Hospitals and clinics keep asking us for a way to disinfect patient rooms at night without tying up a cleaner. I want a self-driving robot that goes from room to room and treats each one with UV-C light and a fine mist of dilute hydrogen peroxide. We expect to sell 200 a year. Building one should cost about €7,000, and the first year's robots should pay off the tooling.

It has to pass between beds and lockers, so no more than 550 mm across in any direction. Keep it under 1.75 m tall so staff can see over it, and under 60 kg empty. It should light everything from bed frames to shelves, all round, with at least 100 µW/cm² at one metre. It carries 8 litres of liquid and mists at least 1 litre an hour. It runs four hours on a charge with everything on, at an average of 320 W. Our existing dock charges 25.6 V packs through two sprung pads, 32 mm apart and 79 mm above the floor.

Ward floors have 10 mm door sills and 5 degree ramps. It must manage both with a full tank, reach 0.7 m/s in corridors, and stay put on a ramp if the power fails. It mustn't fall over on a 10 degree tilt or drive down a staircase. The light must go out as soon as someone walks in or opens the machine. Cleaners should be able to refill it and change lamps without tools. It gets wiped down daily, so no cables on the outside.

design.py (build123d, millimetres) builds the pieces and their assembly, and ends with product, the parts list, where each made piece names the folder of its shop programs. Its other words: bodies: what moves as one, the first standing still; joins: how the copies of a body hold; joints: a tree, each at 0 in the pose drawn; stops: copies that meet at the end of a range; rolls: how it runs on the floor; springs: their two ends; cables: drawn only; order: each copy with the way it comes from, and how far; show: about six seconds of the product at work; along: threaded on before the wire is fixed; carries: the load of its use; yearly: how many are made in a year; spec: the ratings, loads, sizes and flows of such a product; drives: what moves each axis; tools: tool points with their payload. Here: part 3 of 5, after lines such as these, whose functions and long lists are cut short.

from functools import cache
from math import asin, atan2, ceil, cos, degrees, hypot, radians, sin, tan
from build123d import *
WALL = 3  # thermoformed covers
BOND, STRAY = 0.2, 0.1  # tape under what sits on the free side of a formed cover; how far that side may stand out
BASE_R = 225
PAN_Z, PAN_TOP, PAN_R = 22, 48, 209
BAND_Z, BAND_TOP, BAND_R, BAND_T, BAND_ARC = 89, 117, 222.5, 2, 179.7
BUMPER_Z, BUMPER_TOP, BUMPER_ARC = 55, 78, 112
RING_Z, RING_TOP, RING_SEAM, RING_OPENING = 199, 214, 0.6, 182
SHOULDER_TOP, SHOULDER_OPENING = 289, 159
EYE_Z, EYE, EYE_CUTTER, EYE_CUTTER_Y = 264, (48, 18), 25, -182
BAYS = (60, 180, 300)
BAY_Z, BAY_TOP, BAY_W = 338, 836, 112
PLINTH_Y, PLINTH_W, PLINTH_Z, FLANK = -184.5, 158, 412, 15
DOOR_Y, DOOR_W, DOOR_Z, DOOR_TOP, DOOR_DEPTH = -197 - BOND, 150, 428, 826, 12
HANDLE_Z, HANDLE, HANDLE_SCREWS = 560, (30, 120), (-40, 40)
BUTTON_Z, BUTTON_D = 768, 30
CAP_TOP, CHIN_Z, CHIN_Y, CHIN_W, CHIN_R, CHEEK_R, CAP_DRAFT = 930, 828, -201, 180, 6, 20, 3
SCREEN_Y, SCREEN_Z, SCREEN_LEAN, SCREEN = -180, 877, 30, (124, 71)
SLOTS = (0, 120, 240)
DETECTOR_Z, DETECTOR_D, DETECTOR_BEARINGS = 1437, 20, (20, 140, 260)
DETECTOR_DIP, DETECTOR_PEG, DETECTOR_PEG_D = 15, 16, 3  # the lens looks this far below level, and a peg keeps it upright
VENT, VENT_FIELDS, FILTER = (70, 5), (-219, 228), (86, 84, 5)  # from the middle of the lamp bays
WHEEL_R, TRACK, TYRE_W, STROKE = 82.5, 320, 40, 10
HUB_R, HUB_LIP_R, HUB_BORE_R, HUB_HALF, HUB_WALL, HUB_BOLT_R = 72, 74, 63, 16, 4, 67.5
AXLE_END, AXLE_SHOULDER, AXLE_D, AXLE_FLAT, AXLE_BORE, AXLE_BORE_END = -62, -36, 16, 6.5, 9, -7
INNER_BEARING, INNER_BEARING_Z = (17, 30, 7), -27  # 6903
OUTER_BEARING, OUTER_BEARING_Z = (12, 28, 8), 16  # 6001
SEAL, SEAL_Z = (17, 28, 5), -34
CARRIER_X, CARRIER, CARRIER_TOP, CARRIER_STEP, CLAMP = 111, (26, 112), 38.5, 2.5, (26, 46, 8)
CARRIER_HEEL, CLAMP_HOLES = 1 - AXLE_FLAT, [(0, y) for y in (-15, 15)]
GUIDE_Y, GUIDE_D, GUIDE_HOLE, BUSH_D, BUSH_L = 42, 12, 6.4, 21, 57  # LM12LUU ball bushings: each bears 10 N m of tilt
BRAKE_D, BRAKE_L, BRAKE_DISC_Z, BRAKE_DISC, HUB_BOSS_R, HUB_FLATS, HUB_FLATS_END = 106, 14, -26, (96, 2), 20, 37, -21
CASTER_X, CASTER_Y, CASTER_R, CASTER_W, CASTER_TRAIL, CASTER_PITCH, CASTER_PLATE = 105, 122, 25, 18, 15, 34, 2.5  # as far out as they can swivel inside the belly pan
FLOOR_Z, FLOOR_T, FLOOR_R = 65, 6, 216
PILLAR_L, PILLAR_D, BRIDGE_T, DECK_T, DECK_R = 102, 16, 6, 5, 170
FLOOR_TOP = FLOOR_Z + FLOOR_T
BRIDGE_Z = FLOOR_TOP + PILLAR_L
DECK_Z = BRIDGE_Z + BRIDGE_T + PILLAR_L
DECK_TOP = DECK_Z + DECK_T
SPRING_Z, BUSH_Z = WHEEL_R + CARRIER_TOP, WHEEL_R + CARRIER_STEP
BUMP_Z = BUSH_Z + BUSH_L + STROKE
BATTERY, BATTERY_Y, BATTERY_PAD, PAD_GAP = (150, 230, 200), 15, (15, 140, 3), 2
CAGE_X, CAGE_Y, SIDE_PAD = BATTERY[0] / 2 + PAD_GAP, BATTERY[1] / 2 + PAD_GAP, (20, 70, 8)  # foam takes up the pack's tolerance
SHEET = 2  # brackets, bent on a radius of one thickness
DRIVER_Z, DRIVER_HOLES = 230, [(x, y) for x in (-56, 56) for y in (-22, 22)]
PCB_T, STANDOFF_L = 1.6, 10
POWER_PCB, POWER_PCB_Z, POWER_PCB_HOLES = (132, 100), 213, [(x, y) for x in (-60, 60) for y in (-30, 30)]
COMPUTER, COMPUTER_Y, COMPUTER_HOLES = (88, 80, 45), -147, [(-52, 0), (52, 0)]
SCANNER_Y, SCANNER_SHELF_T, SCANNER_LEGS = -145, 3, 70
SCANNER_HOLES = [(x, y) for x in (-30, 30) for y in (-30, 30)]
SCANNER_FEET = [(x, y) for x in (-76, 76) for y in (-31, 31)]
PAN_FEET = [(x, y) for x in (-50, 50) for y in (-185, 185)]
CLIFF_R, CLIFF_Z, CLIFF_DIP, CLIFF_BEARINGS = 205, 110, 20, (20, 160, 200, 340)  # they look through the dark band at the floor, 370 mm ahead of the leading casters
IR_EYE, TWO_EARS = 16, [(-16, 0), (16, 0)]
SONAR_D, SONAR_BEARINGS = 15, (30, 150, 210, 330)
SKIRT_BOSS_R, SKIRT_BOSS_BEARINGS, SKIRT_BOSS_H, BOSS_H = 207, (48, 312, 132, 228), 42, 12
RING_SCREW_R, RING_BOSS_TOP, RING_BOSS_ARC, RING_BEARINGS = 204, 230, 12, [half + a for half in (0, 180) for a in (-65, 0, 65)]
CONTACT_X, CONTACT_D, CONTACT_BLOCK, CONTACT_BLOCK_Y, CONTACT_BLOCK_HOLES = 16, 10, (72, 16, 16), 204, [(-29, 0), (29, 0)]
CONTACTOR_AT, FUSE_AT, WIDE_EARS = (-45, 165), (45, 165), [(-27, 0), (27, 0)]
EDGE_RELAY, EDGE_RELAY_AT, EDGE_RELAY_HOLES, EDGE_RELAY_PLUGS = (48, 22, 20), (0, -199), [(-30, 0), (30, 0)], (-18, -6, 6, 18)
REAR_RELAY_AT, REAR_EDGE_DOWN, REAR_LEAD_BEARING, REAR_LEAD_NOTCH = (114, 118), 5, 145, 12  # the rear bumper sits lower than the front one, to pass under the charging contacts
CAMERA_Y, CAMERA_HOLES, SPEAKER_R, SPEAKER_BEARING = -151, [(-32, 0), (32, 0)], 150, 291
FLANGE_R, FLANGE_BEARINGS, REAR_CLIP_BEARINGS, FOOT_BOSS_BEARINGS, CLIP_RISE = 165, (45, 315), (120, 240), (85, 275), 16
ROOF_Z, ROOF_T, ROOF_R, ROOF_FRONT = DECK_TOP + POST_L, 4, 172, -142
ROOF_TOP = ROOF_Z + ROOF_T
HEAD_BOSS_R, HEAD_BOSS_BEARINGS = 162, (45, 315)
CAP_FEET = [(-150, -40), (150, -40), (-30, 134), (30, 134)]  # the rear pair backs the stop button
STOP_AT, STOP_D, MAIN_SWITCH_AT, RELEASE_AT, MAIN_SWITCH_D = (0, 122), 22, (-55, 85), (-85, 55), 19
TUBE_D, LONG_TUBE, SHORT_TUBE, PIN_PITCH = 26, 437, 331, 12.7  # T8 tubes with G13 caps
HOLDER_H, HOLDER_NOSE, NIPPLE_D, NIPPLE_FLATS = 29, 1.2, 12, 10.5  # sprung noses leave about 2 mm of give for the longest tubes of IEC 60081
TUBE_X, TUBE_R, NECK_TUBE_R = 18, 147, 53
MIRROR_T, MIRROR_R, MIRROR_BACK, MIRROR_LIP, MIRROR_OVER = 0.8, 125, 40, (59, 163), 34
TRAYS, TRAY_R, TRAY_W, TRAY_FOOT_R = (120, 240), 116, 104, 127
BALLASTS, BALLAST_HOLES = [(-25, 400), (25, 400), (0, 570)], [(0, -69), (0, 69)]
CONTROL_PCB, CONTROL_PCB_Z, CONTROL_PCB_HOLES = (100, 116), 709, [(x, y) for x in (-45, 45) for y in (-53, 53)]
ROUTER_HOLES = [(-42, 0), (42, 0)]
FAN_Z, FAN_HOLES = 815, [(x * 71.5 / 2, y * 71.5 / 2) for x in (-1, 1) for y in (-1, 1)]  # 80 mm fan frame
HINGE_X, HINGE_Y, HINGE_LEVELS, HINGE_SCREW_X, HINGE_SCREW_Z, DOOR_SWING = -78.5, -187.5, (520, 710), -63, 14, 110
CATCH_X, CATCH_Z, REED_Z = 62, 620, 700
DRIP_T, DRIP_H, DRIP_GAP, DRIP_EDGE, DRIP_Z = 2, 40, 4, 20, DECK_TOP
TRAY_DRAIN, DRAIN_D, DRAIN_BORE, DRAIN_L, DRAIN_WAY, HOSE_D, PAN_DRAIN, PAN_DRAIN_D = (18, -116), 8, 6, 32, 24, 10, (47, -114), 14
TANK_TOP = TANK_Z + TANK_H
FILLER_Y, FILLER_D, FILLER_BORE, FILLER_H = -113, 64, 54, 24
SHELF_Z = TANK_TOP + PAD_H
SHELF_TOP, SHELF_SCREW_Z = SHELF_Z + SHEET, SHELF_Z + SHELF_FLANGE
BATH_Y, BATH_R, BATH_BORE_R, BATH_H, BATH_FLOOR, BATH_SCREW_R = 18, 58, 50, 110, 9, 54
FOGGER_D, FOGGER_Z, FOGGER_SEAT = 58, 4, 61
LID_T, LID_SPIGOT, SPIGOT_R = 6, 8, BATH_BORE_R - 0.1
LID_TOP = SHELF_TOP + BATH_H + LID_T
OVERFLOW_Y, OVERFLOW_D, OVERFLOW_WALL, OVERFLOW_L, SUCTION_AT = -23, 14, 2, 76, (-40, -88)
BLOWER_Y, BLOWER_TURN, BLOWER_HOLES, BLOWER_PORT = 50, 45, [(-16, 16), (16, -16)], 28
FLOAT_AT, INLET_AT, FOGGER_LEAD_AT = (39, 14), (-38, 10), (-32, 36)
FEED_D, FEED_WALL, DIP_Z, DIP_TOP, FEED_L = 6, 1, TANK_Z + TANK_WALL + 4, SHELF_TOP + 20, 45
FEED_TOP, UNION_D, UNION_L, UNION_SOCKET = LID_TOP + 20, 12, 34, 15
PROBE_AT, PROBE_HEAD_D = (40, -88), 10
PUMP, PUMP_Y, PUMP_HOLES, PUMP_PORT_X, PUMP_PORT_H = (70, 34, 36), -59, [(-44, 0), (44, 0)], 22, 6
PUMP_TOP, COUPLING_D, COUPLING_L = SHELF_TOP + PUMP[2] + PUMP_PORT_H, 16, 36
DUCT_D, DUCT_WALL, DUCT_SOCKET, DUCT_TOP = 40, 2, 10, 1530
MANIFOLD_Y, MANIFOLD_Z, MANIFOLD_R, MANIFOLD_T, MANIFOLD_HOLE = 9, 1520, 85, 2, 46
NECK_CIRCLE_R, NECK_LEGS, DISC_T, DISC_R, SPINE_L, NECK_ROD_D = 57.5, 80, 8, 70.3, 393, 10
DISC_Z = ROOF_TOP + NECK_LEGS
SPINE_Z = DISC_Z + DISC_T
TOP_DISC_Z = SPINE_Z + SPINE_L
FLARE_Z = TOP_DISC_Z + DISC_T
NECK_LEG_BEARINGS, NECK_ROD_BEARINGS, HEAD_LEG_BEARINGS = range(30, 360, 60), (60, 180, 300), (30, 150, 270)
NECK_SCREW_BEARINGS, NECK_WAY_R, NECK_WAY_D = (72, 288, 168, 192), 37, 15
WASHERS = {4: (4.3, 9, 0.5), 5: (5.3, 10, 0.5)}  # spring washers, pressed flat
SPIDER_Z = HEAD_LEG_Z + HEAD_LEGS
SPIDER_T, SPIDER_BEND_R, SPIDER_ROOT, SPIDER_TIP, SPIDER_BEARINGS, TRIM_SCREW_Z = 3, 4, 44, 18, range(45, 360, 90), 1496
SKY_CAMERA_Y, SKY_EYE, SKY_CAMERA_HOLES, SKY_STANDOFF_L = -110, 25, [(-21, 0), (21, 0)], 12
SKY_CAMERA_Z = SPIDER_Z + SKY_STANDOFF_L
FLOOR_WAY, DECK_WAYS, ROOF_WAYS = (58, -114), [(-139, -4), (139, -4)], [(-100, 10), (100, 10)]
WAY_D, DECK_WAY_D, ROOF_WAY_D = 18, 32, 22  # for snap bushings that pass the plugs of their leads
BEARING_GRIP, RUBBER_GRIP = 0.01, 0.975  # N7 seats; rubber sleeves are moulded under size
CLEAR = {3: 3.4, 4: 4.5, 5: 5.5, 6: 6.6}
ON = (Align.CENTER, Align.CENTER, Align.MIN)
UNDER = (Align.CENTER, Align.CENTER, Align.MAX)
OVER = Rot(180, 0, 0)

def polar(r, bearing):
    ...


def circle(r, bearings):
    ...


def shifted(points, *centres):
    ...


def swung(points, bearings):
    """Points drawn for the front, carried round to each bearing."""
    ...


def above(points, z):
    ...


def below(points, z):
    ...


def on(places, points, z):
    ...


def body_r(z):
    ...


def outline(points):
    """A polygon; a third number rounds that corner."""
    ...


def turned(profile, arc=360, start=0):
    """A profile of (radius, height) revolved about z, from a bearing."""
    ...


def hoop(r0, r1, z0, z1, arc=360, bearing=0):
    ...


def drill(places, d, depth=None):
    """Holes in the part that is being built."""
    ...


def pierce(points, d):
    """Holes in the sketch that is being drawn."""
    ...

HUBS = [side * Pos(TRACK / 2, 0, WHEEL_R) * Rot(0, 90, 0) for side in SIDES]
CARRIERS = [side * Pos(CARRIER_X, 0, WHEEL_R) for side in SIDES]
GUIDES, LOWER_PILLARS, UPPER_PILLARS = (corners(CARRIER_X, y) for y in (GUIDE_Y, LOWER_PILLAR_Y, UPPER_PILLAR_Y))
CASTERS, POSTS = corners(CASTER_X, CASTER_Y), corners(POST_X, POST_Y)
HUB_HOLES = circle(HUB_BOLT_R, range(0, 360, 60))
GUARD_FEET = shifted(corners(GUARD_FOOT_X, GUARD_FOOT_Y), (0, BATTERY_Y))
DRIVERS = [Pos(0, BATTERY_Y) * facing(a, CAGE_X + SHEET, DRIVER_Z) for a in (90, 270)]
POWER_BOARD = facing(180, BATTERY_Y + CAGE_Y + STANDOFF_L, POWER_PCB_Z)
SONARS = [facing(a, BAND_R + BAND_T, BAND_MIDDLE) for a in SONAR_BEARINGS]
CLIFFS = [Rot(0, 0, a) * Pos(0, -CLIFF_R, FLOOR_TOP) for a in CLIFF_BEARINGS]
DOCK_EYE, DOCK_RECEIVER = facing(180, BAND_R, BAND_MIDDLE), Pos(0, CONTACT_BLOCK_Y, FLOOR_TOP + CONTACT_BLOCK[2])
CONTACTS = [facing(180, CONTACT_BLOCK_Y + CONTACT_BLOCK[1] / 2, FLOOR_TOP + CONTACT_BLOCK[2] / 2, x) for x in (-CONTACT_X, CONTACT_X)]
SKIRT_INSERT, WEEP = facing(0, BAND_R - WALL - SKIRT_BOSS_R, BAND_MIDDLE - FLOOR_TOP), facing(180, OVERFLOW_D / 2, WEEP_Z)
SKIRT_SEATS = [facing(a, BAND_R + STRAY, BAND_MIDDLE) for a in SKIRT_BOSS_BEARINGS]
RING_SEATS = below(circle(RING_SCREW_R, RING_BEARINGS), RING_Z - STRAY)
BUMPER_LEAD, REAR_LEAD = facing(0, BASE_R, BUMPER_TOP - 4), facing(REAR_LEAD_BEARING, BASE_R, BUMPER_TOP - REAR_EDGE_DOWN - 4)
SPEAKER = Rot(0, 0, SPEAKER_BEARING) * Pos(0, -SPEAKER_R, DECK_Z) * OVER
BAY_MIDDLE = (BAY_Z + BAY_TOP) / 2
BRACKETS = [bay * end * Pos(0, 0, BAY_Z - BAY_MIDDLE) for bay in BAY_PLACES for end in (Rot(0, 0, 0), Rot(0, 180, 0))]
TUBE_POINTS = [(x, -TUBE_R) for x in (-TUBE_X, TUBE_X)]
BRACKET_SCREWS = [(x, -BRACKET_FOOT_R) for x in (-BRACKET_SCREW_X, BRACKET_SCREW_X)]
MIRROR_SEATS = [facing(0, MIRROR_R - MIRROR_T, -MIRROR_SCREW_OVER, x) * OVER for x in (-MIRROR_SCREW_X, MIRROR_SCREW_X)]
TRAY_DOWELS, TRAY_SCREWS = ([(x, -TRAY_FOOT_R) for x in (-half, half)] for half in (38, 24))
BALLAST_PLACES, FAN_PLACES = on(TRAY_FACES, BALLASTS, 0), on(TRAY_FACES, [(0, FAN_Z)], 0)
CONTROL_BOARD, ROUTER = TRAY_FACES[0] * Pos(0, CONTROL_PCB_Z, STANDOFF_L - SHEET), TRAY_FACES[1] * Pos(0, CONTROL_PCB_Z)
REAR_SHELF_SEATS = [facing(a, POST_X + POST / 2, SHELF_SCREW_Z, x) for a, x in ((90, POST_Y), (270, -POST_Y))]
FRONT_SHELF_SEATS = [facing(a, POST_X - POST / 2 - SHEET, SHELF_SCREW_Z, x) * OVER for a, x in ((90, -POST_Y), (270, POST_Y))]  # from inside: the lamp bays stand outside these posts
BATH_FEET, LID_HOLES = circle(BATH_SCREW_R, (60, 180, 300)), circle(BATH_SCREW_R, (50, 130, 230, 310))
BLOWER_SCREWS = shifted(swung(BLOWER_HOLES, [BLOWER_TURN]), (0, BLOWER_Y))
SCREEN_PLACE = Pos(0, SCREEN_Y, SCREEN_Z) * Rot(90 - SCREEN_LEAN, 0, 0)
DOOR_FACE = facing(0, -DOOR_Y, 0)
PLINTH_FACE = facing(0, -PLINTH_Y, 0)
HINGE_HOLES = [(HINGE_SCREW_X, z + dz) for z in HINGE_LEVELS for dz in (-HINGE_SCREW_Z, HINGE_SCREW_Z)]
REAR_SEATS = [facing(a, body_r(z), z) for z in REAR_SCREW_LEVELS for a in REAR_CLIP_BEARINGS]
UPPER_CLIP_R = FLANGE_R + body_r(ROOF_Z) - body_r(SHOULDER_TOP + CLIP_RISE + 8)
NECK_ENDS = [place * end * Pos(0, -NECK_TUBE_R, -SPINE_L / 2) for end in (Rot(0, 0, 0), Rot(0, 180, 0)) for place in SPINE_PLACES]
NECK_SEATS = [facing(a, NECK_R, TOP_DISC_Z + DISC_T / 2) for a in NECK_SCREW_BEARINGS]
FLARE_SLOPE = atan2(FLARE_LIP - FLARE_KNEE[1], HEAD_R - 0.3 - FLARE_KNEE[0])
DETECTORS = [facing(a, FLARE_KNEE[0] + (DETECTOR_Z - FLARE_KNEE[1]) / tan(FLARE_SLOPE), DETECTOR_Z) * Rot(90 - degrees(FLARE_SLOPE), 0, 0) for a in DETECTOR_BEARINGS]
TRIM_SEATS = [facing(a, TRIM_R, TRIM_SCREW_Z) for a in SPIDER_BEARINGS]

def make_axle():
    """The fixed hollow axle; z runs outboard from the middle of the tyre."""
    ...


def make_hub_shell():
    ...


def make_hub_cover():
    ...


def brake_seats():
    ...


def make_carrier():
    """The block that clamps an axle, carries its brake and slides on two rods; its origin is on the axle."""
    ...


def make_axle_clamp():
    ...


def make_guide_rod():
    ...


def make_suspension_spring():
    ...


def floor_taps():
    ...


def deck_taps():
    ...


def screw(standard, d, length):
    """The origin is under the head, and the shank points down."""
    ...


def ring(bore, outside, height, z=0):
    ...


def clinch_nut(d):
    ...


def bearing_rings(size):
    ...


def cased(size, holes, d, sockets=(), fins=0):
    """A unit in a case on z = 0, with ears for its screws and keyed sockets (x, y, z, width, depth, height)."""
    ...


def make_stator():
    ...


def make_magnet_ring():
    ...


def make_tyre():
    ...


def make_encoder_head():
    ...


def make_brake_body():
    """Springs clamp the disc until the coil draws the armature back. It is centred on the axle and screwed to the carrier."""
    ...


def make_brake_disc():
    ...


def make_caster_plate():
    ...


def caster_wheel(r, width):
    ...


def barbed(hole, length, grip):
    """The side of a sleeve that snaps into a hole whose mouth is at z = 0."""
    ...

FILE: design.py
@cache
def snap_bushing(grip, hole=WAY_D):
    bore = hole / 2 - 1.2
    return turned([(bore, -grip - 3), *barbed(hole, grip + 3, grip + 0.1), (hole / 2 + 1.5, 0), (hole / 2 + 1.5, 1.5), (bore, 1.5)])


def make_sonar():
    return turned([(0, -18), (4, -18), (4, -14), *barbed(SONAR_D, 14, BAND_T + WALL + 0.2), (9, 0), (8.5, 1), (0, 1)])


def make_cliff_sensor():
    """A range finder on a foot; its lens looks toward -y and down."""
    with BuildPart() as part:
        add(cased((22, 14, CLIFF_Z - FLOOR_TOP + 9), TWO_EARS, 3))
        with Locations(Pos(0, 0, CLIFF_Z - FLOOR_TOP) * Rot(90 + CLIFF_DIP, 0, 0)):
            Cylinder(6, 11, align=ON)
    return part.part


def make_filter_mat():
    """It lies against the inside of the rear shell; its origin is in the middle of that face."""
    r = body_r(BAY_MIDDLE) - WALL
    with BuildPart() as part:
        with Locations((0, r, 0)):
            add(hoop(r - FILTER[2], r, -FILTER[1] / 2, FILTER[1] / 2, degrees(FILTER[0] / r)))
    return part.part


def make_hose_spigot():
    r, bore = DRAIN_D / 2, DRAIN_BORE / 2
    barbs = [point for z in (-DRAIN_L, 6 - DRAIN_L) for point in ((r - 0.4, z), (r + 0.5, z + 6))]
    return turned([(bore, -DRAIN_L), *barbs, (r, 12 - DRAIN_L), (r, -2.5), (10, -2.5), (10, 0), (bore, 0)])


def make_pump():
    ports = [(x, 0) for x in (-PUMP_PORT_X, PUMP_PORT_X)]
    with BuildPart() as part:
        add(cased(PUMP, PUMP_HOLES, 3))
        with Locations(*above(ports, PUMP[2])):
            Cylinder(UNION_D / 2, PUMP_PORT_H, align=ON)
        drill(above(ports, PUMP[2] + PUMP_PORT_H), FEED_D, UNION_SOCKET)
    return part.part


def make_drain_coupling():
    """Both halves of a quick coupling, whose stem stands in the pump's outlet under z = 0. A drain hose is plugged in in place of the upper half."""
    r, stem, bore, joint = COUPLING_D / 2, FEED_D / 2, FEED_D / 2 - FEED_WALL, COUPLING_L / 2
    return turned([(bore, -UNION_SOCKET), (stem, -UNION_SOCKET), (stem, 0), (r, 0), (r, joint), (UNION_D / 2, joint), (UNION_D / 2, COUPLING_L), (bore, COUPLING_L)])


def make_bumper():
    return turned([(BASE_R, BUMPER_Z), (BASE_R + 4, BUMPER_Z, 3), (BASE_R + 4, BUMPER_TOP, 3), (BASE_R, BUMPER_TOP)], BUMPER_ARC, -BUMPER_ARC / 2)


def make_lamp_holder():
    """A G13 twist-lock holder on a hollow nipple: the pins enter by the slot and turn into the ring."""
    with BuildPart() as part:
        add(turned([(3.5, -14), (NIPPLE_D / 2, -14), (NIPPLE_D / 2, 0), (15, 0), (15, HOLDER_H - 2), (13, HOLDER_H), (0, HOLDER_H), (0, 0), (3.5, 0)]))
        add(ring(PIN_PITCH + 4, PIN_PITCH + 9, HOLDER_NOSE, HOLDER_H))
        add(hoop(PIN_PITCH / 2 - 1.21, PIN_PITCH / 2 + 1.21, HOLDER_H - 8, HOLDER_H), mode=Mode.SUBTRACT)
        with Locations((0, -7, HOLDER_H + HOLDER_NOSE)):
            Box(2.42, 28, 8 + HOLDER_NOSE, align=UNDER, mode=Mode.SUBTRACT)
        with GridLocations(NIPPLE_FLATS + 2, 0, 2, 1):
            Box(2, NIPPLE_D, 14, align=UNDER, mode=Mode.SUBTRACT)
    return part.part


def lamp_tube(length):
    half, r = length / 2, TUBE_D / 2
    with BuildPart() as part:
        add(turned([(0, -half), (r - 1, -half), (r - 1, 10 - half), (r, 13 - half), (r, half - 13), (r - 1, half - 10), (r - 1, half), (0, half)]))
        with GridLocations(PIN_PITCH, 0, 2, 1):
            Cylinder(1.2, length + 14)
    return part.part


def fan(size, depth, holes, d):
    with BuildPart() as part:
        with BuildSketch():
            RectangleRounded(size, size, 4)
            Circle(size / 2 - 2, mode=Mode.SUBTRACT)
            pierce(holes, CLEAR[d])
        extrude(amount=depth)
        Cylinder(size / 5, depth - 2, align=ON)
        with PolarLocations(0, 2, angular_range=180):  # struts
            Box(size - 2, 3, 2, align=ON)
        with PolarLocations(0.3 * size, 7), Locations(Pos(0, 0, depth / 2 + 0.5) * Rot(40, 0, 0)):  # blades
            Box(0.27 * size, 0.2 * size, 1.2)
    return part.part


def make_hinge_leaf():
    """The fixed leaf, with the pin and the stop; z is the hinge's axis."""
    with BuildPart() as part:
        with Locations((11, PLINTH_Y - HINGE_Y - BOND - 0.75, 0)):
            Box(22, 1.5, 40)
        Cylinder(2.5, 40)
        add(hoop(1.2, 2.6, -7.2, 7.2), mode=Mode.SUBTRACT)
        with BuildSketch(Plane.XY.rotated((0, 0, -DOOR_SWING))):
            add(outline([(2.7, -0.75), (4, -0.75), (3.5, -2.2), (2, -2.2)]))
        extrude(amount=12, both=True)
        with Locations(Rot(0, 0, -DOOR_SWING) * Pos(2.2, -1.4, 9.6), Rot(0, 0, -DOOR_SWING) * Pos(2.2, -1.4, -9.6)):
            Box(2, 1.3, 4.8)
        drill([Pos(HINGE_SCREW_X - HINGE_X, 2, z) * Rot(90, 0, 0) for z in (-HINGE_SCREW_Z, HINGE_SCREW_Z)], CLEAR[3], 3)
    return part.part


def make_hinge_arm():
    face = DOOR_Y + WALL - HINGE_Y
    with BuildPart() as part:
        with BuildSketch():
            add(outline([(0, 0.75), (0, -0.75), (11, -0.75), (11, face), (32, face), (32, face + 1.5), (12.5, face + 1.5), (12.5, 0.75)]))
            Circle(2.5)
            Circle(1.25, mode=Mode.SUBTRACT)
        extrude(amount=7, both=True)
        with Locations((28, face + 0.75, 0)):
            Box(32, 1.5, 20)
    return part.part


def panel_switch(d, head, depth):
    """A round switch with a threaded neck, on a panel whose face is z = 0."""
    return turned([(0, -depth), (d / 2 - 1.5, -depth), (d / 2 - 1.5, -12), (d / 2, -12), (d / 2, 0), *head])


def make_touchscreen():
    with BuildPart() as part:
        with BuildSketch():
            RectangleRounded(*SCREEN, 3)
        extrude(amount=-WALL)
        with Locations((0, 0, -WALL)):
            Box(SCREEN[0] + 10, SCREEN[1] + 5, 8, align=UNDER)
        with Locations((0, -20, -WALL - 8)):
            Box(20, 10, 4, align=UNDER)
    return part.part


def make_person_detector():
    """An angled sleeve turns the lens up from the flare's slope, to look out across the room."""
    with BuildPart() as part:
        with Locations(Pos(0, 2, 3) * Rot(DETECTOR_DIP + degrees(FLARE_SLOPE) - 90, 0, 0)):
            add(turned([(0, -10), (9, -10), (9, 0), (8, 0), (8, 7, 6.5), (0, 7)]))
        split(bisect_by=Plane.XY.offset(1))
        with BuildSketch():
            with Locations((0, 4)):
                SlotCenterToCenter(10, DETECTOR_D + 5, rotation=90)
        extrude(amount=1.5)
        add(turned([(0, -20), (4, -20), (4, -15), *barbed(DETECTOR_D, 15, WALL + 0.7), (0, 0)]))
        with Locations((0, DETECTOR_PEG, 0)):
            Cylinder(DETECTOR_PEG_D / 2, WALL, align=UNDER)
    return part.part


def make_sky_camera():
    with BuildPart() as part:
        add(cased((30, 30, 22), SKY_CAMERA_HOLES, 3))
        Cylinder(8, 46, align=ON)
    return part.part


def make_filler_cap():
    """A bung that is pushed into the tank's mouth and pulled by its rim."""
    r, rim = FILLER_BORE / 2 / RUBBER_GRIP, FILLER_D / 2 + 2
    return turned([(0, 0), (r - 4, 0), (r - 4, -12), (r - 2, -12), (r, -7), (r, 0), (rim, 0), (rim, 4, 1.5), (0, 4)])


def make_level_probe():
    """It stands in the tank from the height of the dip tube's mouth; its head rests on the grommet."""
    r, head, neck = FEED_D / 2, PROBE_HEAD_D / 2, TANK_TOP + 2 - DIP_Z
    return turned([(0, 0), (r, 0, 1), (r, neck), (head, neck), (head, DIP_TOP - DIP_Z), (0, DIP_TOP - DIP_Z)])


def make_float_switch():
    return turned([(0, -72), (6, -72), (6, -70), (4, -70), (4, -66), (9, -66), (9, -48), (4, -48), (4, -4), (8, -4), (8, 0), (5, 0), (5, 22), (0, 22)])


@cache
def sleeve(inner, hole, length, flange=0):
    """Rubber between a pipe or lead and its hole, whose mouth is at z = 0. It is drawn free, 0.45 thicker than the gap."""
    bore, seat = inner / 2 - 0.25, hole / 2 + 0.2
    top = [(seat + 2, 0), (seat + 2, flange), (bore, flange)] if flange else [(bore, 0)]
    return turned([(bore, -length), (seat - 0.5, -length), (seat, 1 - length), (seat, 0), *top])


def make_hose_union():
    """A push-in fitting; the pipe's end is at z = 0."""
    r, bore, stop, top = UNION_D / 2, FEED_D / 2, FEED_D / 2 - FEED_WALL, UNION_L - UNION_SOCKET
    return turned([(bore, -UNION_SOCKET), (r, -UNION_SOCKET), (r, top), (bore, top), (bore, top - UNION_SOCKET), (stop, top - UNION_SOCKET), (stop, 0), (bore, 0)])


def make_atomiser():
    with BuildPart() as part:
        add(turned([(0, 0), (FOGGER_D / 2, 0), (FOGGER_D / 2, 24, 3), (0, 24)]))
        drill(above(circle(14, (0, 120, 240)), 24), 20, 4)  # three discs
    return part.part


def make_grommet():
    bore, seat = DUCT_D / 2 * RUBBER_GRIP, MANIFOLD_HOLE / 2
    return turned([(bore, -2), (seat + 1.5, -2), (seat + 1.5, 0), (seat, 0), (seat, MANIFOLD_T), (seat + 0.8, MANIFOLD_T + 0.3), (seat - 1, MANIFOLD_T + 2), (bore, MANIFOLD_T + 2)])


# ================================================================ cable runs
# Each lead ends in a keyed plug or a ring terminal and is tied to the frame; plugs, ties and the hoses' ear clamps are left undrawn
def lead(d, *way, finish="black rubber", bodies=None):
    """A cable along a way of corners, each bent on a little over three diameters; bodies names the body of each corner that moves."""
    points, owner = [Vector(p) for p in way], lambda k: (bodies or {}).get(k, "chassis")
    runs = [(b - a).normalized() for a, b in zip(points, points[1:])]
    through = [(owner(0), points[0], runs[0])]
    for k, (u, v) in enumerate(zip(runs, runs[1:]), 1):
        back = 3.3 * d * tan(radians(u.get_angle(v)) / 2)
        through += [(owner(k), points[k] - u * back, u), (owner(k), points[k] + v * back, v)]
    through.append((owner(len(runs)), points[-1], runs[-1]))
    return {"d": d, "finish": finish, "through": [[body, [round(c, 2) for c in p], [round(c, 3) for c in u]] for body, p, u in through]}


def spot(r, bearing, z):
    return (*polar(r, bearing), z)


def plug(place, x, y, z, rise):
    """A socket on a unit, and the corner that stands straight out from it."""
    return [(place * Pos(x, y, z)).position, (place * Pos(x, y, z + rise)).position]


def round_about(r, start, end, z):
    """Corners round the duct, the shorter way from one bearing to another."""
    turn = (end - start + 180) % 360 - 180
    steps = max(ceil(abs(turn) / 60), 1)
    return [spot(r, start + turn * k / steps, z) for k in range(1, steps)]


POWER_PLUGS = {"battery": (0, -44), "contactor": (22, -44), "charge": (-22, -44), "left driver": (-44, -44), "right driver": (44, -44),
               "trunk": (-61, 10), "computer": (61, 18), "main switch": (61, 1), "sonar left": (-61, -14), "sonar right": (61, -16), "coil": (30, -14),
               "left brake": (-46, 44), "pack data": (-32, 44), "dock": (-17, 44), "front guard": (-3, 44), "rear guard": (31, 44), "right brake": (44, 44)}
TRUNK = ["RS485_A", "RS485_B", "ENABLE", "GND", "GND", "KEY", "COIL", "+12V", "+24V", "+24V"]
CONTROL_PLUGS = {"trunk": (-42, 5), "lamps left": (-29, -50), "lamps right": (-12, -50), "atomiser": (5, -50), "mist": (26, -51), "fans": (-28, 52), "stop": (-8, 50),
                 "door": (11, 52), "detectors": (29, 52), "router": (43, 23), "tank": (43, -14)}
LANE_R, LANE, TUBE_LEAD = 163, (91, 269), 3  # the free lanes between the front bays and the gear trays
REAR_LANE, UNDER_ROOF, OVER_DECK, OVER_BATH = (153, 207), ROOF_Z - 10, DECK_TOP + 12, LID_TOP + 50


def terminal(name, offset=0, reach=22):
    """A terminal on the edge of the power board, and the corner in front of its mouth."""
    u, v = POWER_PLUGS[name]
    out = Vector(0, -1, 0) if v < -40 else Vector(u / abs(u), 0, 0)
    mouth = Vector(u + offset * abs(out.Y), v + offset * abs(out.X), PCB_T + 4)
    return [(POWER_BOARD * Pos(mouth + out * k)).position for k in (0, reach + 6)]


def header(name, offset=0):
    u, v = CONTROL_PLUGS[name]
    return plug(CONTROL_BOARD, u + offset, v, PCB_T, 30)


def power_header(name):
    return plug(POWER_BOARD, *POWER_PLUGS[name], PCB_T, 30)

def computer_port(side, k):
    """The corner beside the computer, and the socket in its left (1) or right (-1) face."""
    return [(side * x, COMPUTER_Y + 18 * (1 - k % 3), FLOOR_TOP + 36 - 16 * (k // 3)) for x in (102, COMPUTER[0] / 2 + 2)]


def to_computer(side, k, z):
    """Down beside the battery, out of the scanner's view."""
    corner, socket = computer_port(side, k)
    return [(side * 89, -68 - 4 * k, z), (side * 89, -68 - 4 * k, corner[2]), corner, socket]


def ballast_plug(k, end, offset=0):
    return plug(BALLAST_PLACES[k], offset, end * 50, 30, 15)


def from_inside(z, side=0, r=LANE_R):
    """Out of the middle of the tower into a lane."""
    return [spot(75, LANE[side] + 2 - 4 * side, z), spot(r, LANE[side] + 2 - 4 * side, z)]


def down_the_neck(bearing, z, shift=0):
    return [spot(NECK_WAY_R + shift, bearing, FLARE_Z + 26), spot(NECK_WAY_R + shift, bearing, z)]


def base_cables():
    ear_top, cliff_top = FLOOR_TOP + 22, CLIFF_Z - FLOOR_TOP + 9
    pack_y, pack_z = BATTERY_Y + BATTERY[1] / 2 + 2, FLOOR_TOP + 59
    runs = [lead(6, (30, pack_y, pack_z), (30, FUSE_AT[1], pack_z), (30, FUSE_AT[1], ear_top), finish="red rubber"),
            lead(6, (60, FUSE_AT[1], ear_top), (60, FUSE_AT[1], ear_top + 24), *terminal("battery", -4)[::-1], finish="red rubber"),
            lead(6, (-30, pack_y, pack_z), (-12, pack_y + 26, pack_z - 10), *terminal("battery", 4, 8)[::-1])]
    runs += [lead(5, (CONTACTOR_AT[0] - 2 * k, CONTACTOR_AT[1], FLOOR_TOP + 42), (CONTACTOR_AT[0] - 2 * k, CONTACTOR_AT[1], FLOOR_TOP + 56), *terminal("contactor", k, 10)[::-1], finish="red rubber") for k in (-4, 4)]
    runs += [lead(3.5, (x, CONTACT_BLOCK_Y - 10, FLOOR_TOP + 12), (x, CONTACT_BLOCK_Y - 10, FLOOR_TOP + 50), *terminal("charge", -x / 5, 8)[::-1], finish=colour)
             for x, colour in ((CONTACT_X, "red rubber"), (-CONTACT_X, "black rubber"))]
    coil = plug(POWER_BOARD, *POWER_PLUGS["coil"], PCB_T, 24)
    runs.append(lead(2.4, *coil, (CONTACTOR_AT[0] + 15, CONTACTOR_AT[1] + 12, FLOOR_TOP + 62), (CONTACTOR_AT[0] + 15, CONTACTOR_AT[1] + 12, FLOOR_TOP + 38), finish="yellow rubber"))
    down_from = lambda name, z: [*(way := power_header(name)), (way[1].X, way[1].Y, z)]
    cliff = lambda k, x: plug(CLIFFS[k], x, 0, cliff_top, 14)
    relay = lambda k, rise: plug(Pos(*EDGE_RELAY_AT, FLOOR_TOP), EDGE_RELAY_PLUGS[k], 0, EDGE_RELAY[2] + 3, rise)
    runs += [lead(2.4, *down_from("pack data", 156), (8, 160, pack_z), (8, pack_y, pack_z), finish="blue rubber"),
             lead(2.4, *down_from("dock", 150), *plug(DOCK_RECEIVER, 0, 0, 24, 14)[::-1]),
             lead(2.4, *down_from("rear guard", 156), *cliff(2, 5)[::-1], finish="yellow rubber"), lead(2.4, *cliff(2, -5), *cliff(1, 5)[::-1], finish="yellow rubber"),
             lead(2.4, *down_from("front guard", 186), (82, 156, 186), (82, -96, 186), (86, -96, 133), (94, -190, 133), *cliff(0, 5)[::-1], finish="yellow rubber")]
    for s, side in ((1, "left"), (-1, "right")):
        (mouth, corner), socket_x, brake_x = terminal(side + " driver"), s * (CAGE_X + SHEET + 12), s * (TRACK / 2 + AXLE_SHOULDER + 6)
        runs.append(lead(6, mouth, corner, (socket_x, corner.Y, corner.Z), (socket_x, BATTERY_Y + 25, corner.Z), (socket_x, BATTERY_Y + 25, DRIVER_Z - 36)))
        runs.append(lead(5, (socket_x, BATTERY_Y - 25, DRIVER_Z - 36), (socket_x, BATTERY_Y - 25, 172), (s * 85, -58, 140), (s * 82, 0, WHEEL_R + 32), (s * 82, 0, WHEEL_R),
                         (s * (TRACK / 2 - 13), 0, WHEEL_R), (s * (TRACK / 2 - 8), 0, WHEEL_R - 15), bodies=dict.fromkeys((3, 4, 5, 6), side + " carrier")))
        runs.append(lead(2.4, (brake_x, 0, WHEEL_R + BRAKE_D / 2), (brake_x, 0, WHEEL_R + BRAKE_D / 2 + 12), (brake_x, 70, 165), (brake_x, 20, 195), (s * 122, 20, 256), (s * 124, 125, 256),
                         *power_header(side + " brake")[::-1], bodies=dict.fromkeys((0, 1), side + " carrier")))
        runs.append(lead(2.5, *plug(SONARS[0 if s > 0 else 3], 0, 0, -18, -12), (s * 64, COMPUTER_Y - 18, FLOOR_TOP + 20), computer_port(s, 5)[1]))
        runs.append(lead(2.5, *plug(SONARS[1 if s > 0 else 2], 0, 0, -18, -20), *terminal("sonar " + side)[::-1]))
        runs.append(lead(2.4, *cliff(0 if s > 0 else 3, -5 * s), *relay(2 if s > 0 else 0, 39)[::-1], finish="yellow rubber"))
    (edge, over_edge), (signal, over_signal), lane = relay(1, 14), relay(3, 13), -FLOOR_R
    runs += [lead(2.4, edge, over_edge, (over_edge.X, lane, over_edge.Z), (0, lane, BUMPER_TOP - 4), (0, -BASE_R, BUMPER_TOP - 4), finish="yellow rubber"),
             lead(2.4, signal, over_signal, (50, -195, over_signal.Z), (56, *computer_port(1, 2)[1][1:]), computer_port(1, 2)[1])]
    rear_relay = lambda k: plug(Pos(*REAR_RELAY_AT, FLOOR_TOP), EDGE_RELAY_PLUGS[k], 0, EDGE_RELAY[2] + 3, 14)
    (edge, over_edge), notch, rear_end = rear_relay(1), polar(FLOOR_R, REAR_LEAD_BEARING), REAR_LEAD.position
    runs += [lead(2.4, *cliff(1, -5), *rear_relay(0)[::-1], finish="yellow rubber"),
             lead(2.4, edge, over_edge, (*notch, over_edge.Z), (*notch, rear_end.Z), rear_end, finish="yellow rubber")]
    port, scanner_z = computer_port(1, 1), SCANNER_SHELF_Z + SCANNER_SHELF_T + 16
    runs += [lead(4, *terminal("computer", reach=18), (-84, 138, 186), (-83, -40, 186), *to_computer(-1, 0, 186)),
             lead(2.4, (36, SCANNER_Y, scanner_z), (*port[0][:2], scanner_z), *port),
             lead(3, (45, CAMERA_Y, EYE_Z + 2), (68, CAMERA_Y, EYE_Z + 2), (90, -125, EYE_Z), *to_computer(1, 0, EYE_Z)),
             lead(2.4, (SPEAKER * Pos(0, 0, 24)).position, (SPEAKER * Pos(0, 0, 60)).position, (-96, -68, 221), *to_computer(-1, 4, 221))]
    (x, y), (u, v) = DECK_WAYS[1], ROOF_WAYS[1]
    down_the_tower = lambda k, z: [(-75, y + 5 - 5 * k, z), (6 - x, y + 5 - 5 * k, z), (6 - x, y + 5 - 5 * k, 250 - 6 * k), *to_computer(-1, k, 250 - 6 * k)]
    mouth, corner = terminal("trunk")
    runs += [lead(4, *plug(SCREEN_PLACE, 0, -20, -WALL - 12, -24), *down_the_tower(1, 832)),
             lead(3, (0, SKY_CAMERA_Y + 15, SKY_CAMERA_Z + 10), (0, SKY_CAMERA_Y + 36, SKY_CAMERA_Z + 10), spot(80, 284, SKY_CAMERA_Z + 10), spot(80, 284, SPIDER_Z - 16), *down_the_neck(300, 844, 3),
                  *down_the_tower(2, 844)),
             lead(8, mouth, (x - 4, corner.Y - 6, corner.Z), (x, y, corner.Z), (x, y, 640), spot(LANE_R + 3, 102, 672), *header("trunk")[::-1]),
             lead(4, *plug(ROUTER, 20, 0, 26, 22), (-152, 12, 670), (-x, y + 3, 640), (-x, y + 3, 232), *to_computer(-1, 3, 232), finish="blue rubber"),
             lead(3, (*shifted([(-8, 0)], MAIN_SWITCH_AT)[0], CAP_TOP - 20), (-u, MAIN_SWITCH_AT[1], CAP_TOP - 20), (-u, v, CAP_TOP - 20), (-u, v, 862), (-x - 5, y, 862), (-x - 5, y, 214),
                  (-x + 6, 147, 214), terminal("main switch")[0]),
             lead(2.4, *[(*point, CAP_TOP - 26) for point in shifted([(-5.6, -5.6)], MAIN_SWITCH_AT) + shifted([(5.6, 5.6)], RELEASE_AT)])]
    return runs


def drain_hose():
    return lead(HOSE_D, (*TRAY_DRAIN, DRIP_Z - DRAIN_L), (*TRAY_DRAIN, 236), (*FLOOR_WAY, 200), (*FLOOR_WAY, FLOOR_Z - 3), (*PAN_DRAIN, PAN_Z + 1), finish="white silicone")


def tower_cables():
    u, v = ROOF_WAYS[1]
    to_header = lambda name, z, offset=0: [*from_inside(z), *header(name, offset)[::-1]]
    across = lambda z: [spot(LANE_R, 93, z), spot(70, 93, z), spot(70, 150, z), spot(70, 210, z), *from_inside(z, 1)]
    runs = [lead(4, (STOP_AT[0] + 9, STOP_AT[1], CAP_TOP - 20), (u, 90, CAP_TOP - 20), (u, v, CAP_TOP - 20), (u, v, 862), spot(LANE_R, 93, 862), *header("stop")[::-1], finish="yellow rubber"),
            lead(3, (0, DOOR_Y + 24, BUTTON_Z), (0, DOOR_Y + 37, BUTTON_Z), (-42, DOOR_Y + 37, BUTTON_Z), (-42, -168, 600), (-60, -152, 600), (-60, -152, 814), (40, -50, 814),
                 *to_header("door", 814, 2), bodies=dict.fromkeys((0, 1, 2), "door")),
            lead(2.4, (CATCH_X, PLINTH_Y + WALL + 6, REED_Z), (CATCH_X - 4, -155, REED_Z), (58, -100, 808), *to_header("door", 808, -3)),
            lead(4, *header("lamps left"), *ballast_plug(2, 1)[::-1]), lead(4, *header("lamps right"), *across(650)[:1], spot(LANE_R, 93, 815), *across(850)[1:], *ballast_plug(5, 1)[::-1]),
            lead(2.4, *header("fans", -2), *plug(FAN_PLACES[0], 28, -39, 25, 16)[::-1]), lead(2.4, *header("fans", 2), *across(838), *plug(FAN_PLACES[1], 28, -39, 25, 16)[::-1])]
    runs.append(lead(2.4, *header("router"), spot(LANE_R, 93, 740), *across(826), *plug(ROUTER, 24, 0, 26, 18)[::-1]))
    for k in (0, 1, 3, 4):  # the ballasts' supply is looped from the upper one of each tray
        runs.append(lead(3, *ballast_plug(k // 3 * 3 + 2, 1, 10 * (k % 3) - 5), *ballast_plug(k, 1)[::-1]))
    for bay, k, lane, r in ((0, 0, LANE[0], 151), (1, 1, REAR_LANE[0], 167), (2, 4, LANE[1], 151)):
        for end, (z, turn_z) in enumerate(((BAY_Z - 14, OVER_DECK), (BAY_TOP + 14, UNDER_ROOF))):
            for n, (x, y) in enumerate(swung(TUBE_POINTS, [BAYS[bay]])):
                socket = ballast_plug(k, -1, 12 * end + 6 * n - 9)
                runs.append(lead(TUBE_LEAD, (x, y, z), (x, y, turn_z), spot(r, lane - 1.2 * n, turn_z), spot(r, lane - 1.2 * n, socket[1].Z + 40 * end - 20), spot(166, (lane + TRAYS[k // 3] * 0.6) / 1.6, socket[1].Z),
                                 *socket[::-1], finish="white rubber"))
    for a, k in zip(SLOTS, (3, 2, 5)):
        side, goal = k // 3, (93, 267)[k // 3]
        out = lambda start, z, n: [*round_about(46, start, goal, z), *from_inside(z, side, LANE_R - 4 * n), spot(LANE_R - 4 * n, goal, ballast_plug(k, -1)[1].Z + 25), *ballast_plug(k, -1, 10 * n - 5)[::-1]]
        runs += [lead(TUBE_LEAD, spot(NECK_TUBE_R, a, SPINE_Z - 13), spot(NECK_TUBE_R, a, DISC_Z - 20), spot(38, a, ROOF_TOP + 14), spot(38, a, 868), *out(a, 868, 0), finish="white rubber"),
                 lead(TUBE_LEAD, spot(NECK_TUBE_R, a, TOP_DISC_Z + 13), spot(NECK_TUBE_R, a, FLARE_Z + 26), *down_the_neck(a + 60, 856, -3), *out(a + 60, 856, 1), finish="white rubber")]
    sockets = [plug(place, 0, 0, -20, -14) for place in DETECTORS]
    runs += [lead(2.5, *a, spot(92, bearing + 60, a[1].Z), *b[::-1]) for a, b, bearing in zip(sockets, sockets[1:], DETECTOR_BEARINGS)]
    runs.append(lead(2.5, *sockets[0], spot(80, 55, sockets[0][1].Z), spot(NECK_WAY_R + 3, 60, sockets[0][1].Z), spot(NECK_WAY_R + 3, 60, 845), *to_header("detectors", 845)))
    union = UNION_L - UNION_SOCKET
    runs += [lead(6, (*SUCTION_AT, DIP_TOP + union), (*SUCTION_AT, PUMP_TOP + 40), (PUMP_PORT_X, PUMP_Y, PUMP_TOP + 40), (PUMP_PORT_X, PUMP_Y, PUMP_TOP), finish="white silicone"),
             lead(6, (-PUMP_PORT_X, PUMP_Y, PUMP_TOP + COUPLING_L), (-PUMP_PORT_X, PUMP_Y, OVER_BATH + 14), (*INLET_AT, OVER_BATH + 14), (*INLET_AT, FEED_TOP + union), finish="white silicone"),
             lead(3, (35, PUMP_Y, PUMP_TOP - 10), (70, PUMP_Y, PUMP_TOP - 10), *to_header("mist", PUMP_TOP - 10, -5)),
             lead(2.4, (*PROBE_AT, DIP_TOP), (*PROBE_AT, PUMP_TOP + 6), (72, PUMP_Y, PUMP_TOP + 6), *to_header("tank", PUMP_TOP + 6)),
             lead(4, (-20, BATH_Y + 12, SHELF_TOP + FOGGER_Z + 24), (-20, BATH_Y + 12, SHELF_TOP + 45), (*FOGGER_LEAD_AT, LID_TOP - 28), (*FOGGER_LEAD_AT, OVER_BATH - 8), (30, 50, OVER_BATH - 8),
                  *to_header("atomiser", OVER_BATH - 8)),
             lead(2.4, (26.6, BLOWER_Y, LID_TOP + 12), (55, BLOWER_Y, LID_TOP + 12), *to_header("mist", LID_TOP + 12)),
             lead(2.4, (*FLOAT_AT, LID_TOP + 6.8), (*FLOAT_AT, LID_TOP + 28), *to_header("mist", LID_TOP + 28, 5))]
    return runs


# ================================================================ where the screws sit
HOLDERS = [*on(BRACKETS, TUBE_POINTS, 0), *[end * Pos(0, 0, MIRROR_T) for end in NECK_ENDS]]
HOLDER_NUTS = [*[place * OVER for place in on(BRACKETS, TUBE_POINTS, -SHEET)], *[end * Pos(0, 0, -DISC_T) * OVER for end in NECK_ENDS]]
POWER_STANDOFFS = on([POWER_BOARD], POWER_PCB_HOLES, -STANDOFF_L)
CONTROL_STANDOFFS = on([CONTROL_BOARD], CONTROL_PCB_HOLES, -STANDOFF_L)
SCANNER_SHELF_Z = FLOOR_TOP + SCANNER_LEGS
SKIRT_BOSSES = [Rot(0, 0, a) * Pos(0, -SKIRT_BOSS_R, FLOOR_TOP) for a in SKIRT_BOSS_BEARINGS]
UPPER_BOSSES = [Rot(0, 0, a) * Pos(0, -HEAD_BOSS_R, ROOF_Z - BOSS_H) for a in HEAD_BOSS_BEARINGS]
LOWER_BOSSES, SHELL_CLIPS = ([Rot(0, 0, a) * Pos(0, -FLANGE_R, SHOULDER_TOP) for a in bearings] for bearings in (FOOT_BOSS_BEARINGS, REAR_CLIP_BEARINGS))
UPPER_CLIPS = [Rot(0, 0, a) * Pos(0, -UPPER_CLIP_R, ROOF_Z) * Rot(0, 180, 0) for a in REAR_CLIP_BEARINGS]
SHOULDER_WASHERS = above(circle(FLANGE_R, FLANGE_BEARINGS), SHOULDER_TOP)
CONTACT_WASHERS = [place * Pos(0, 0, -CONTACT_BLOCK[1]) * OVER for place in CONTACTS]
NECK_BUSHINGS = [*below(circle(NECK_WAY_R, NECK_ROD_BEARINGS), DISC_Z), *above(circle(NECK_WAY_R, NECK_ROD_BEARINGS), FLARE_Z)]
HINGES = [Pos(HINGE_X, HINGE_Y, z) for z in HINGE_LEVELS]
LID = Pos(0, BATH_Y, SHELF_TOP + BATH_H)
PAD_POINTS = [(x, y) for x in (-42, 42) for y in (-36, 30)]
TANK_FEET = [(x, y) for x in (-32, 32) for y in (-80, 55)]
RING_BOSSES = [Rot(0, 0, a) * Pos(0, -RING_SCREW_R, RING_Z + WALL) for a in RING_BEARINGS]
INSERTS = [*[boss * OVER for boss in SKIRT_BOSSES], *on(UPPER_BOSSES, [(0, 0)], BOSS_H), *on([boss * SKIRT_INSERT for boss in SKIRT_BOSSES], [(0, 0)], -0.2), *[boss * OVER for boss in RING_BOSSES]]
SEATS = {
    "Hub screw": [place * OVER for place in on(HUBS, HUB_HOLES, -HUB_HALF - HUB_WALL)],
    "Clamp screw": [place * OVER for place in on(CARRIERS, CLAMP_HOLES, -AXLE_FLAT - CLAMP[2])],
    "Brake screw": [carrier * seat for carrier in CARRIERS for seat in brake_seats()],
    "Caster screw": below(floor_taps()[5], FLOOR_Z - CASTER_PLATE),
    "Floor screw": below(GUIDES + LOWER_PILLARS, FLOOR_Z),
    "Under-bridge screw": below(UPPER_PILLARS, BRIDGE_Z),
    "Bridge screw": above(GUIDES + LOWER_PILLARS, BRIDGE_Z + BRIDGE_T),
    "Top plate screw": above(UPPER_PILLARS, DECK_TOP),
    "Post screw": [*below(POSTS, DECK_Z), *above(POSTS, ROOF_TOP)],
    "Guard screw": above(GUARD_FEET, FLOOR_TOP + SHEET),
    "Driver screw": on(DRIVERS, DRIVER_HOLES, 2),
    "Board screw": [*on([POWER_BOARD], POWER_PCB_HOLES, PCB_T), *on([CONTROL_BOARD], CONTROL_PCB_HOLES, PCB_T)],
    "Computer screw": above(shifted(COMPUTER_HOLES, (0, COMPUTER_Y)), FLOOR_TOP + 2),
    "Cliff sensor screw": on(CLIFFS, TWO_EARS, 2),
    "Edge relay screw": above(shifted(EDGE_RELAY_HOLES, EDGE_RELAY_AT, REAR_RELAY_AT), FLOOR_TOP + 2),
    "Switchgear screw": above(shifted(WIDE_EARS, CONTACTOR_AT, FUSE_AT), FLOOR_TOP + 2),
    "Contact screw": on(CONTACT_WASHERS, [(0, 0)], WASHERS[5][2]),
    "Contact block screw": on([DOCK_RECEIVER], CONTACT_BLOCK_HOLES, 2),
    "Scanner screw": below(shifted(SCANNER_HOLES, (0, SCANNER_Y)), SCANNER_SHELF_Z),
    "Scanner shelf screw": above(shifted(SCANNER_FEET, (0, SCANNER_Y)), SCANNER_SHELF_Z + SCANNER_SHELF_T),
    "Skirt screw": below(circle(SKIRT_BOSS_R, SKIRT_BOSS_BEARINGS), FLOOR_Z),
    "Front skirt screw": SKIRT_SEATS[:2],
    "Rear skirt screw": SKIRT_SEATS[2:],
    "Ring screw": RING_SEATS,
    "Pan screw": below(PAN_FEET, PAN_Z - STRAY),
    "Camera screw": above(shifted(CAMERA_HOLES, (0, CAMERA_Y)), DECK_TOP),
    "Speaker screw": on([SPEAKER], WIDE_EARS, 2),
    "Shoulder screw": [*on(SHOULDER_WASHERS, [(0, 0)], WASHERS[4][2]), *on(SHELL_CLIPS, [(0, 0)], SHEET)],
    "Clip screw": on(UPPER_CLIPS, [(0, 0)], SHEET),
    "Rear shelf screw": REAR_SHELF_SEATS,
    "Front shelf screw": FRONT_SHELF_SEATS,
    "Atomiser screw": [*below(shifted(BATH_FEET, (0, BATH_Y)), SHELF_Z), *on([LID], LID_HOLES, LID_T)],
    "Blower screw": above(BLOWER_SCREWS, LID_TOP + 20),
    "Pump screw": above(shifted(PUMP_HOLES, (0, PUMP_Y)), SHELF_TOP + 2),
    "Reflector screw": [bracket * seat for bracket in BRACKETS for seat in MIRROR_SEATS],
    "Bay foot screw": above(deck_taps()[5], DECK_TOP + SHEET),
    "Roof screw": above([*swung(BRACKET_SCREWS, BAYS), *swung(TRAY_SCREWS, TRAYS), *circle(HEAD_BOSS_R, HEAD_BOSS_BEARINGS)], ROOF_TOP),
    "Ballast screw": [*on(BALLAST_PLACES, BALLAST_HOLES, 2), *on([ROUTER], ROUTER_HOLES, 2)],
    "Fan screw": on(FAN_PLACES, FAN_HOLES, 25),
    "Front shell screw": on(LOWER_BOSSES, [(0, 0)], BOSS_H),
    "Rear shell screw": REAR_SEATS,
    "Hinge screw": on([PLINTH_FACE], HINGE_HOLES, BOND + 1.5),
    "Handle screw": [place * OVER for place in on([DOOR_FACE], [(0, HANDLE_Z + z) for z in HANDLE_SCREWS], -WALL)],
    "Cap screw": above(CAP_FEET, CAP_TOP),
    "Neck leg screw": below(circle(NECK_CIRCLE_R, NECK_LEG_BEARINGS), ROOF_Z),
    "Neck rod screw": [*below(circle(NECK_CIRCLE_R, NECK_ROD_BEARINGS), DISC_Z), *above(circle(NECK_CIRCLE_R, NECK_ROD_BEARINGS), FLARE_Z)],
    "Neck shell screw": NECK_SEATS,
    "Spider screw": above(circle(NECK_CIRCLE_R, HEAD_LEG_BEARINGS), SPIDER_Z + SPIDER_T),
    "Ceiling camera screw": above(shifted(SKY_CAMERA_HOLES, (0, SKY_CAMERA_Y)), SKY_CAMERA_Z + 2),
    "Trim ring screw": TRIM_SEATS,
}
SCREW_SIZES = {
    ("ISO4762", 6, 16): ("Floor screw", "Under-bridge screw", "Bridge screw", "Top plate screw", "Post screw"),
    ("ISO4762", 5, 16): ("Neck rod screw",),
    ("ISO4762", 5, 20): ("Clamp screw",),
    ("ISO4762", 5, 25): ("Rear shelf screw",),
    ("ISO7380", 5, 25): ("Contact screw",),
    ("ISO7380", 5, 10): ("Neck leg screw", "Spider screw"),
    ("ISO7380", 5, 8): ("Caster screw", "Bay foot screw", "Front shelf screw"),
    ("ISO7380", 4, 12): ("Skirt screw",),
    ("ISO7380", 4, 10): ("Hub screw", "Scanner shelf screw", "Front skirt screw", "Rear skirt screw", "Ring screw", "Pan screw", "Shoulder screw", "Roof screw", "Rear shell screw", "Cap screw"),
    ("ISO7380", 4, 6): ("Guard screw", "Computer screw", "Switchgear screw", "Speaker screw", "Clip screw"),
    ("ISO7380", 4, 20): ("Front shell screw",),
    ("ISO7380", 4, 25): ("Contact block screw",),
    ("ISO7380", 4, 30): ("Fan screw", "Brake screw"),
    ("ISO7380", 3, 6): ("Driver screw", "Board screw", "Cliff sensor screw", "Edge relay screw", "Pump screw", "Reflector screw", "Ballast screw", "Neck shell screw", "Ceiling camera screw"),
    ("ISO7380", 3, 10): ("Scanner screw", "Camera screw"),
    ("ISO7380", 3, 8): ("Hinge screw", "Trim ring screw"),
    ("TAPPING", 2.9, 13): ("Atomiser screw",),
    ("TAPPING", 2.9, 9.5): ("Handle screw",),
    ("TAPPING", 2.9, 32): ("Blower screw",),
}
LOCKED = [f"{name} screw" for name in ("Hub", "Clamp", "Brake", "Caster", "Bay foot", "Floor", "Under-bridge", "Bridge", "Top plate", "Post", "Guard", "Driver", "Computer", "Switchgear", "Scanner shelf",
                                       "Speaker", "Reflector", "Ballast", "Roof", "Clip", "Neck leg", "Neck rod", "Neck shell", "Spider")]  # metal on metal
PATCHED = [f"{name} screw" for name in ("Board", "Cliff sensor", "Contact block", "Scanner", "Skirt", "Rear skirt", "Pan", "Camera", "Rear shelf", "Front shelf", "Pump", "Fan", "Front shell", "Rear shell",
                                        "Front skirt", "Ring", "Edge relay", "Hinge", "Cap", "Ceiling camera", "Trim ring")]  # a nylon patch, where thread lock would craze the plastic or the screw comes out for service
SCREWS = {name: size for size, names in SCREW_SIZES.items() for name in names}


def screws(name):
    return [place * screw(*SCREWS[name]) for place in SEATS[name]]


def clinched(name, grip, count=None):
    """The self-clinching nuts that these screws run into, this far behind their heads."""
    return [seat * Pos(0, 0, -grip) * OVER * clinch_nut(SCREWS[name][1]) for seat in SEATS[name][:count]]


def copies(part, places):
    return [place * part for place in places]


if __name__ == "__main__":
    inner_rings, outer_rings = bearing_rings(INNER_BEARING), bearing_rings(OUTER_BEARING)
    inner_places, outer_places = on(HUBS, [(0, 0)], INNER_BEARING_Z), on(HUBS, [(0, 0)], OUTER_BEARING_Z)
    caster_places, small_wheel = above(CASTERS, FLOOR_Z), caster_wheel(CASTER_R, CASTER_W)
    driver = cased((100, 64, 28), DRIVER_HOLES, 3, [(x, -33, 12, 22, 6, 10) for x in (-25, 25)], fins=9)
    computer = cased(COMPUTER, COMPUTER_HOLES, 4, [(side * COMPUTER[0] / 2, 0, 28, 4, 54, 28) for side in (1, -1)], fins=11)
    ballast = cased((42, 126, 26), BALLAST_HOLES, 3, [(0, y, 27, 28, 10, 6) for y in (-50, 50)])
    assembly = Compound(children=[
        # running gear
        *copies(make_axle(), HUBS),  # Axle
        *copies(sleeve(5, AXLE_BORE, 10), [place * OVER for place in on(HUBS, [(0, 0)], AXLE_END)]),  # Axle grommet
        *copies(make_stator(), HUBS),  # Motor stator
        *copies(make_encoder_head(), HUBS),  # Encoder head
        *copies(inner_rings[0], inner_places),  # Cover bearing inner
        *copies(inner_rings[1], inner_places),  # Cover bearing outer
        *copies(outer_rings[0], outer_places),  # Shell bearing inner
        *copies(outer_rings[1], outer_places),  # Shell bearing outer
        *copies(make_hub_shell(), HUBS),  # Hub shell
        *copies(make_magnet_ring(), HUBS),  # Motor rotor
        *copies(make_tyre(), HUBS),  # Tyre
        *copies(make_hub_cover(), HUBS),  # Hub cover
        *copies(ring(48, 60, 2, -HUB_HALF), HUBS),  # Encoder ring
        *copies(ring(*SEAL, SEAL_Z), HUBS),  # Lip seal
        *screws("Hub screw"),  # Hub screw, thread lock
        *copies(make_carrier(), CARRIERS),  # Carrier
        *copies(ring(GUIDE_D + 0.04, BUSH_D - 0.03, BUSH_L), above(GUIDES, BUSH_Z)),  # Guide bush
        *copies(make_brake_body(), HUBS),  # Brake body
        *copies(make_brake_disc(), HUBS),  # Brake disc
        *screws("Brake screw"),  # Brake screw, thread lock
        *copies(make_axle_clamp(), on(CARRIERS, [(0, 0)], -AXLE_FLAT - CLAMP[2])),  # Axle clamp
        *screws("Clamp screw"),  # Clamp screw, thread lock
        *copies(make_guide_rod(), above(GUIDES, FLOOR_TOP)),  # Guide rod
        *copies(ring(GUIDE_D * RUBBER_GRIP, 24, BUSH_Z - STROKE - FLOOR_TOP), above(GUIDES, FLOOR_TOP)),  # Droop buffer
        *copies(ring(GUIDE_D * RUBBER_GRIP, 20, BRIDGE_Z - BUMP_Z), above(GUIDES, BUMP_Z)),  # Bump buffer
        *copies(make_suspension_spring(), above(GUIDES, SPRING_Z)),  # Suspension spring
        *copies(make_caster_plate(), caster_places),  # Caster plate
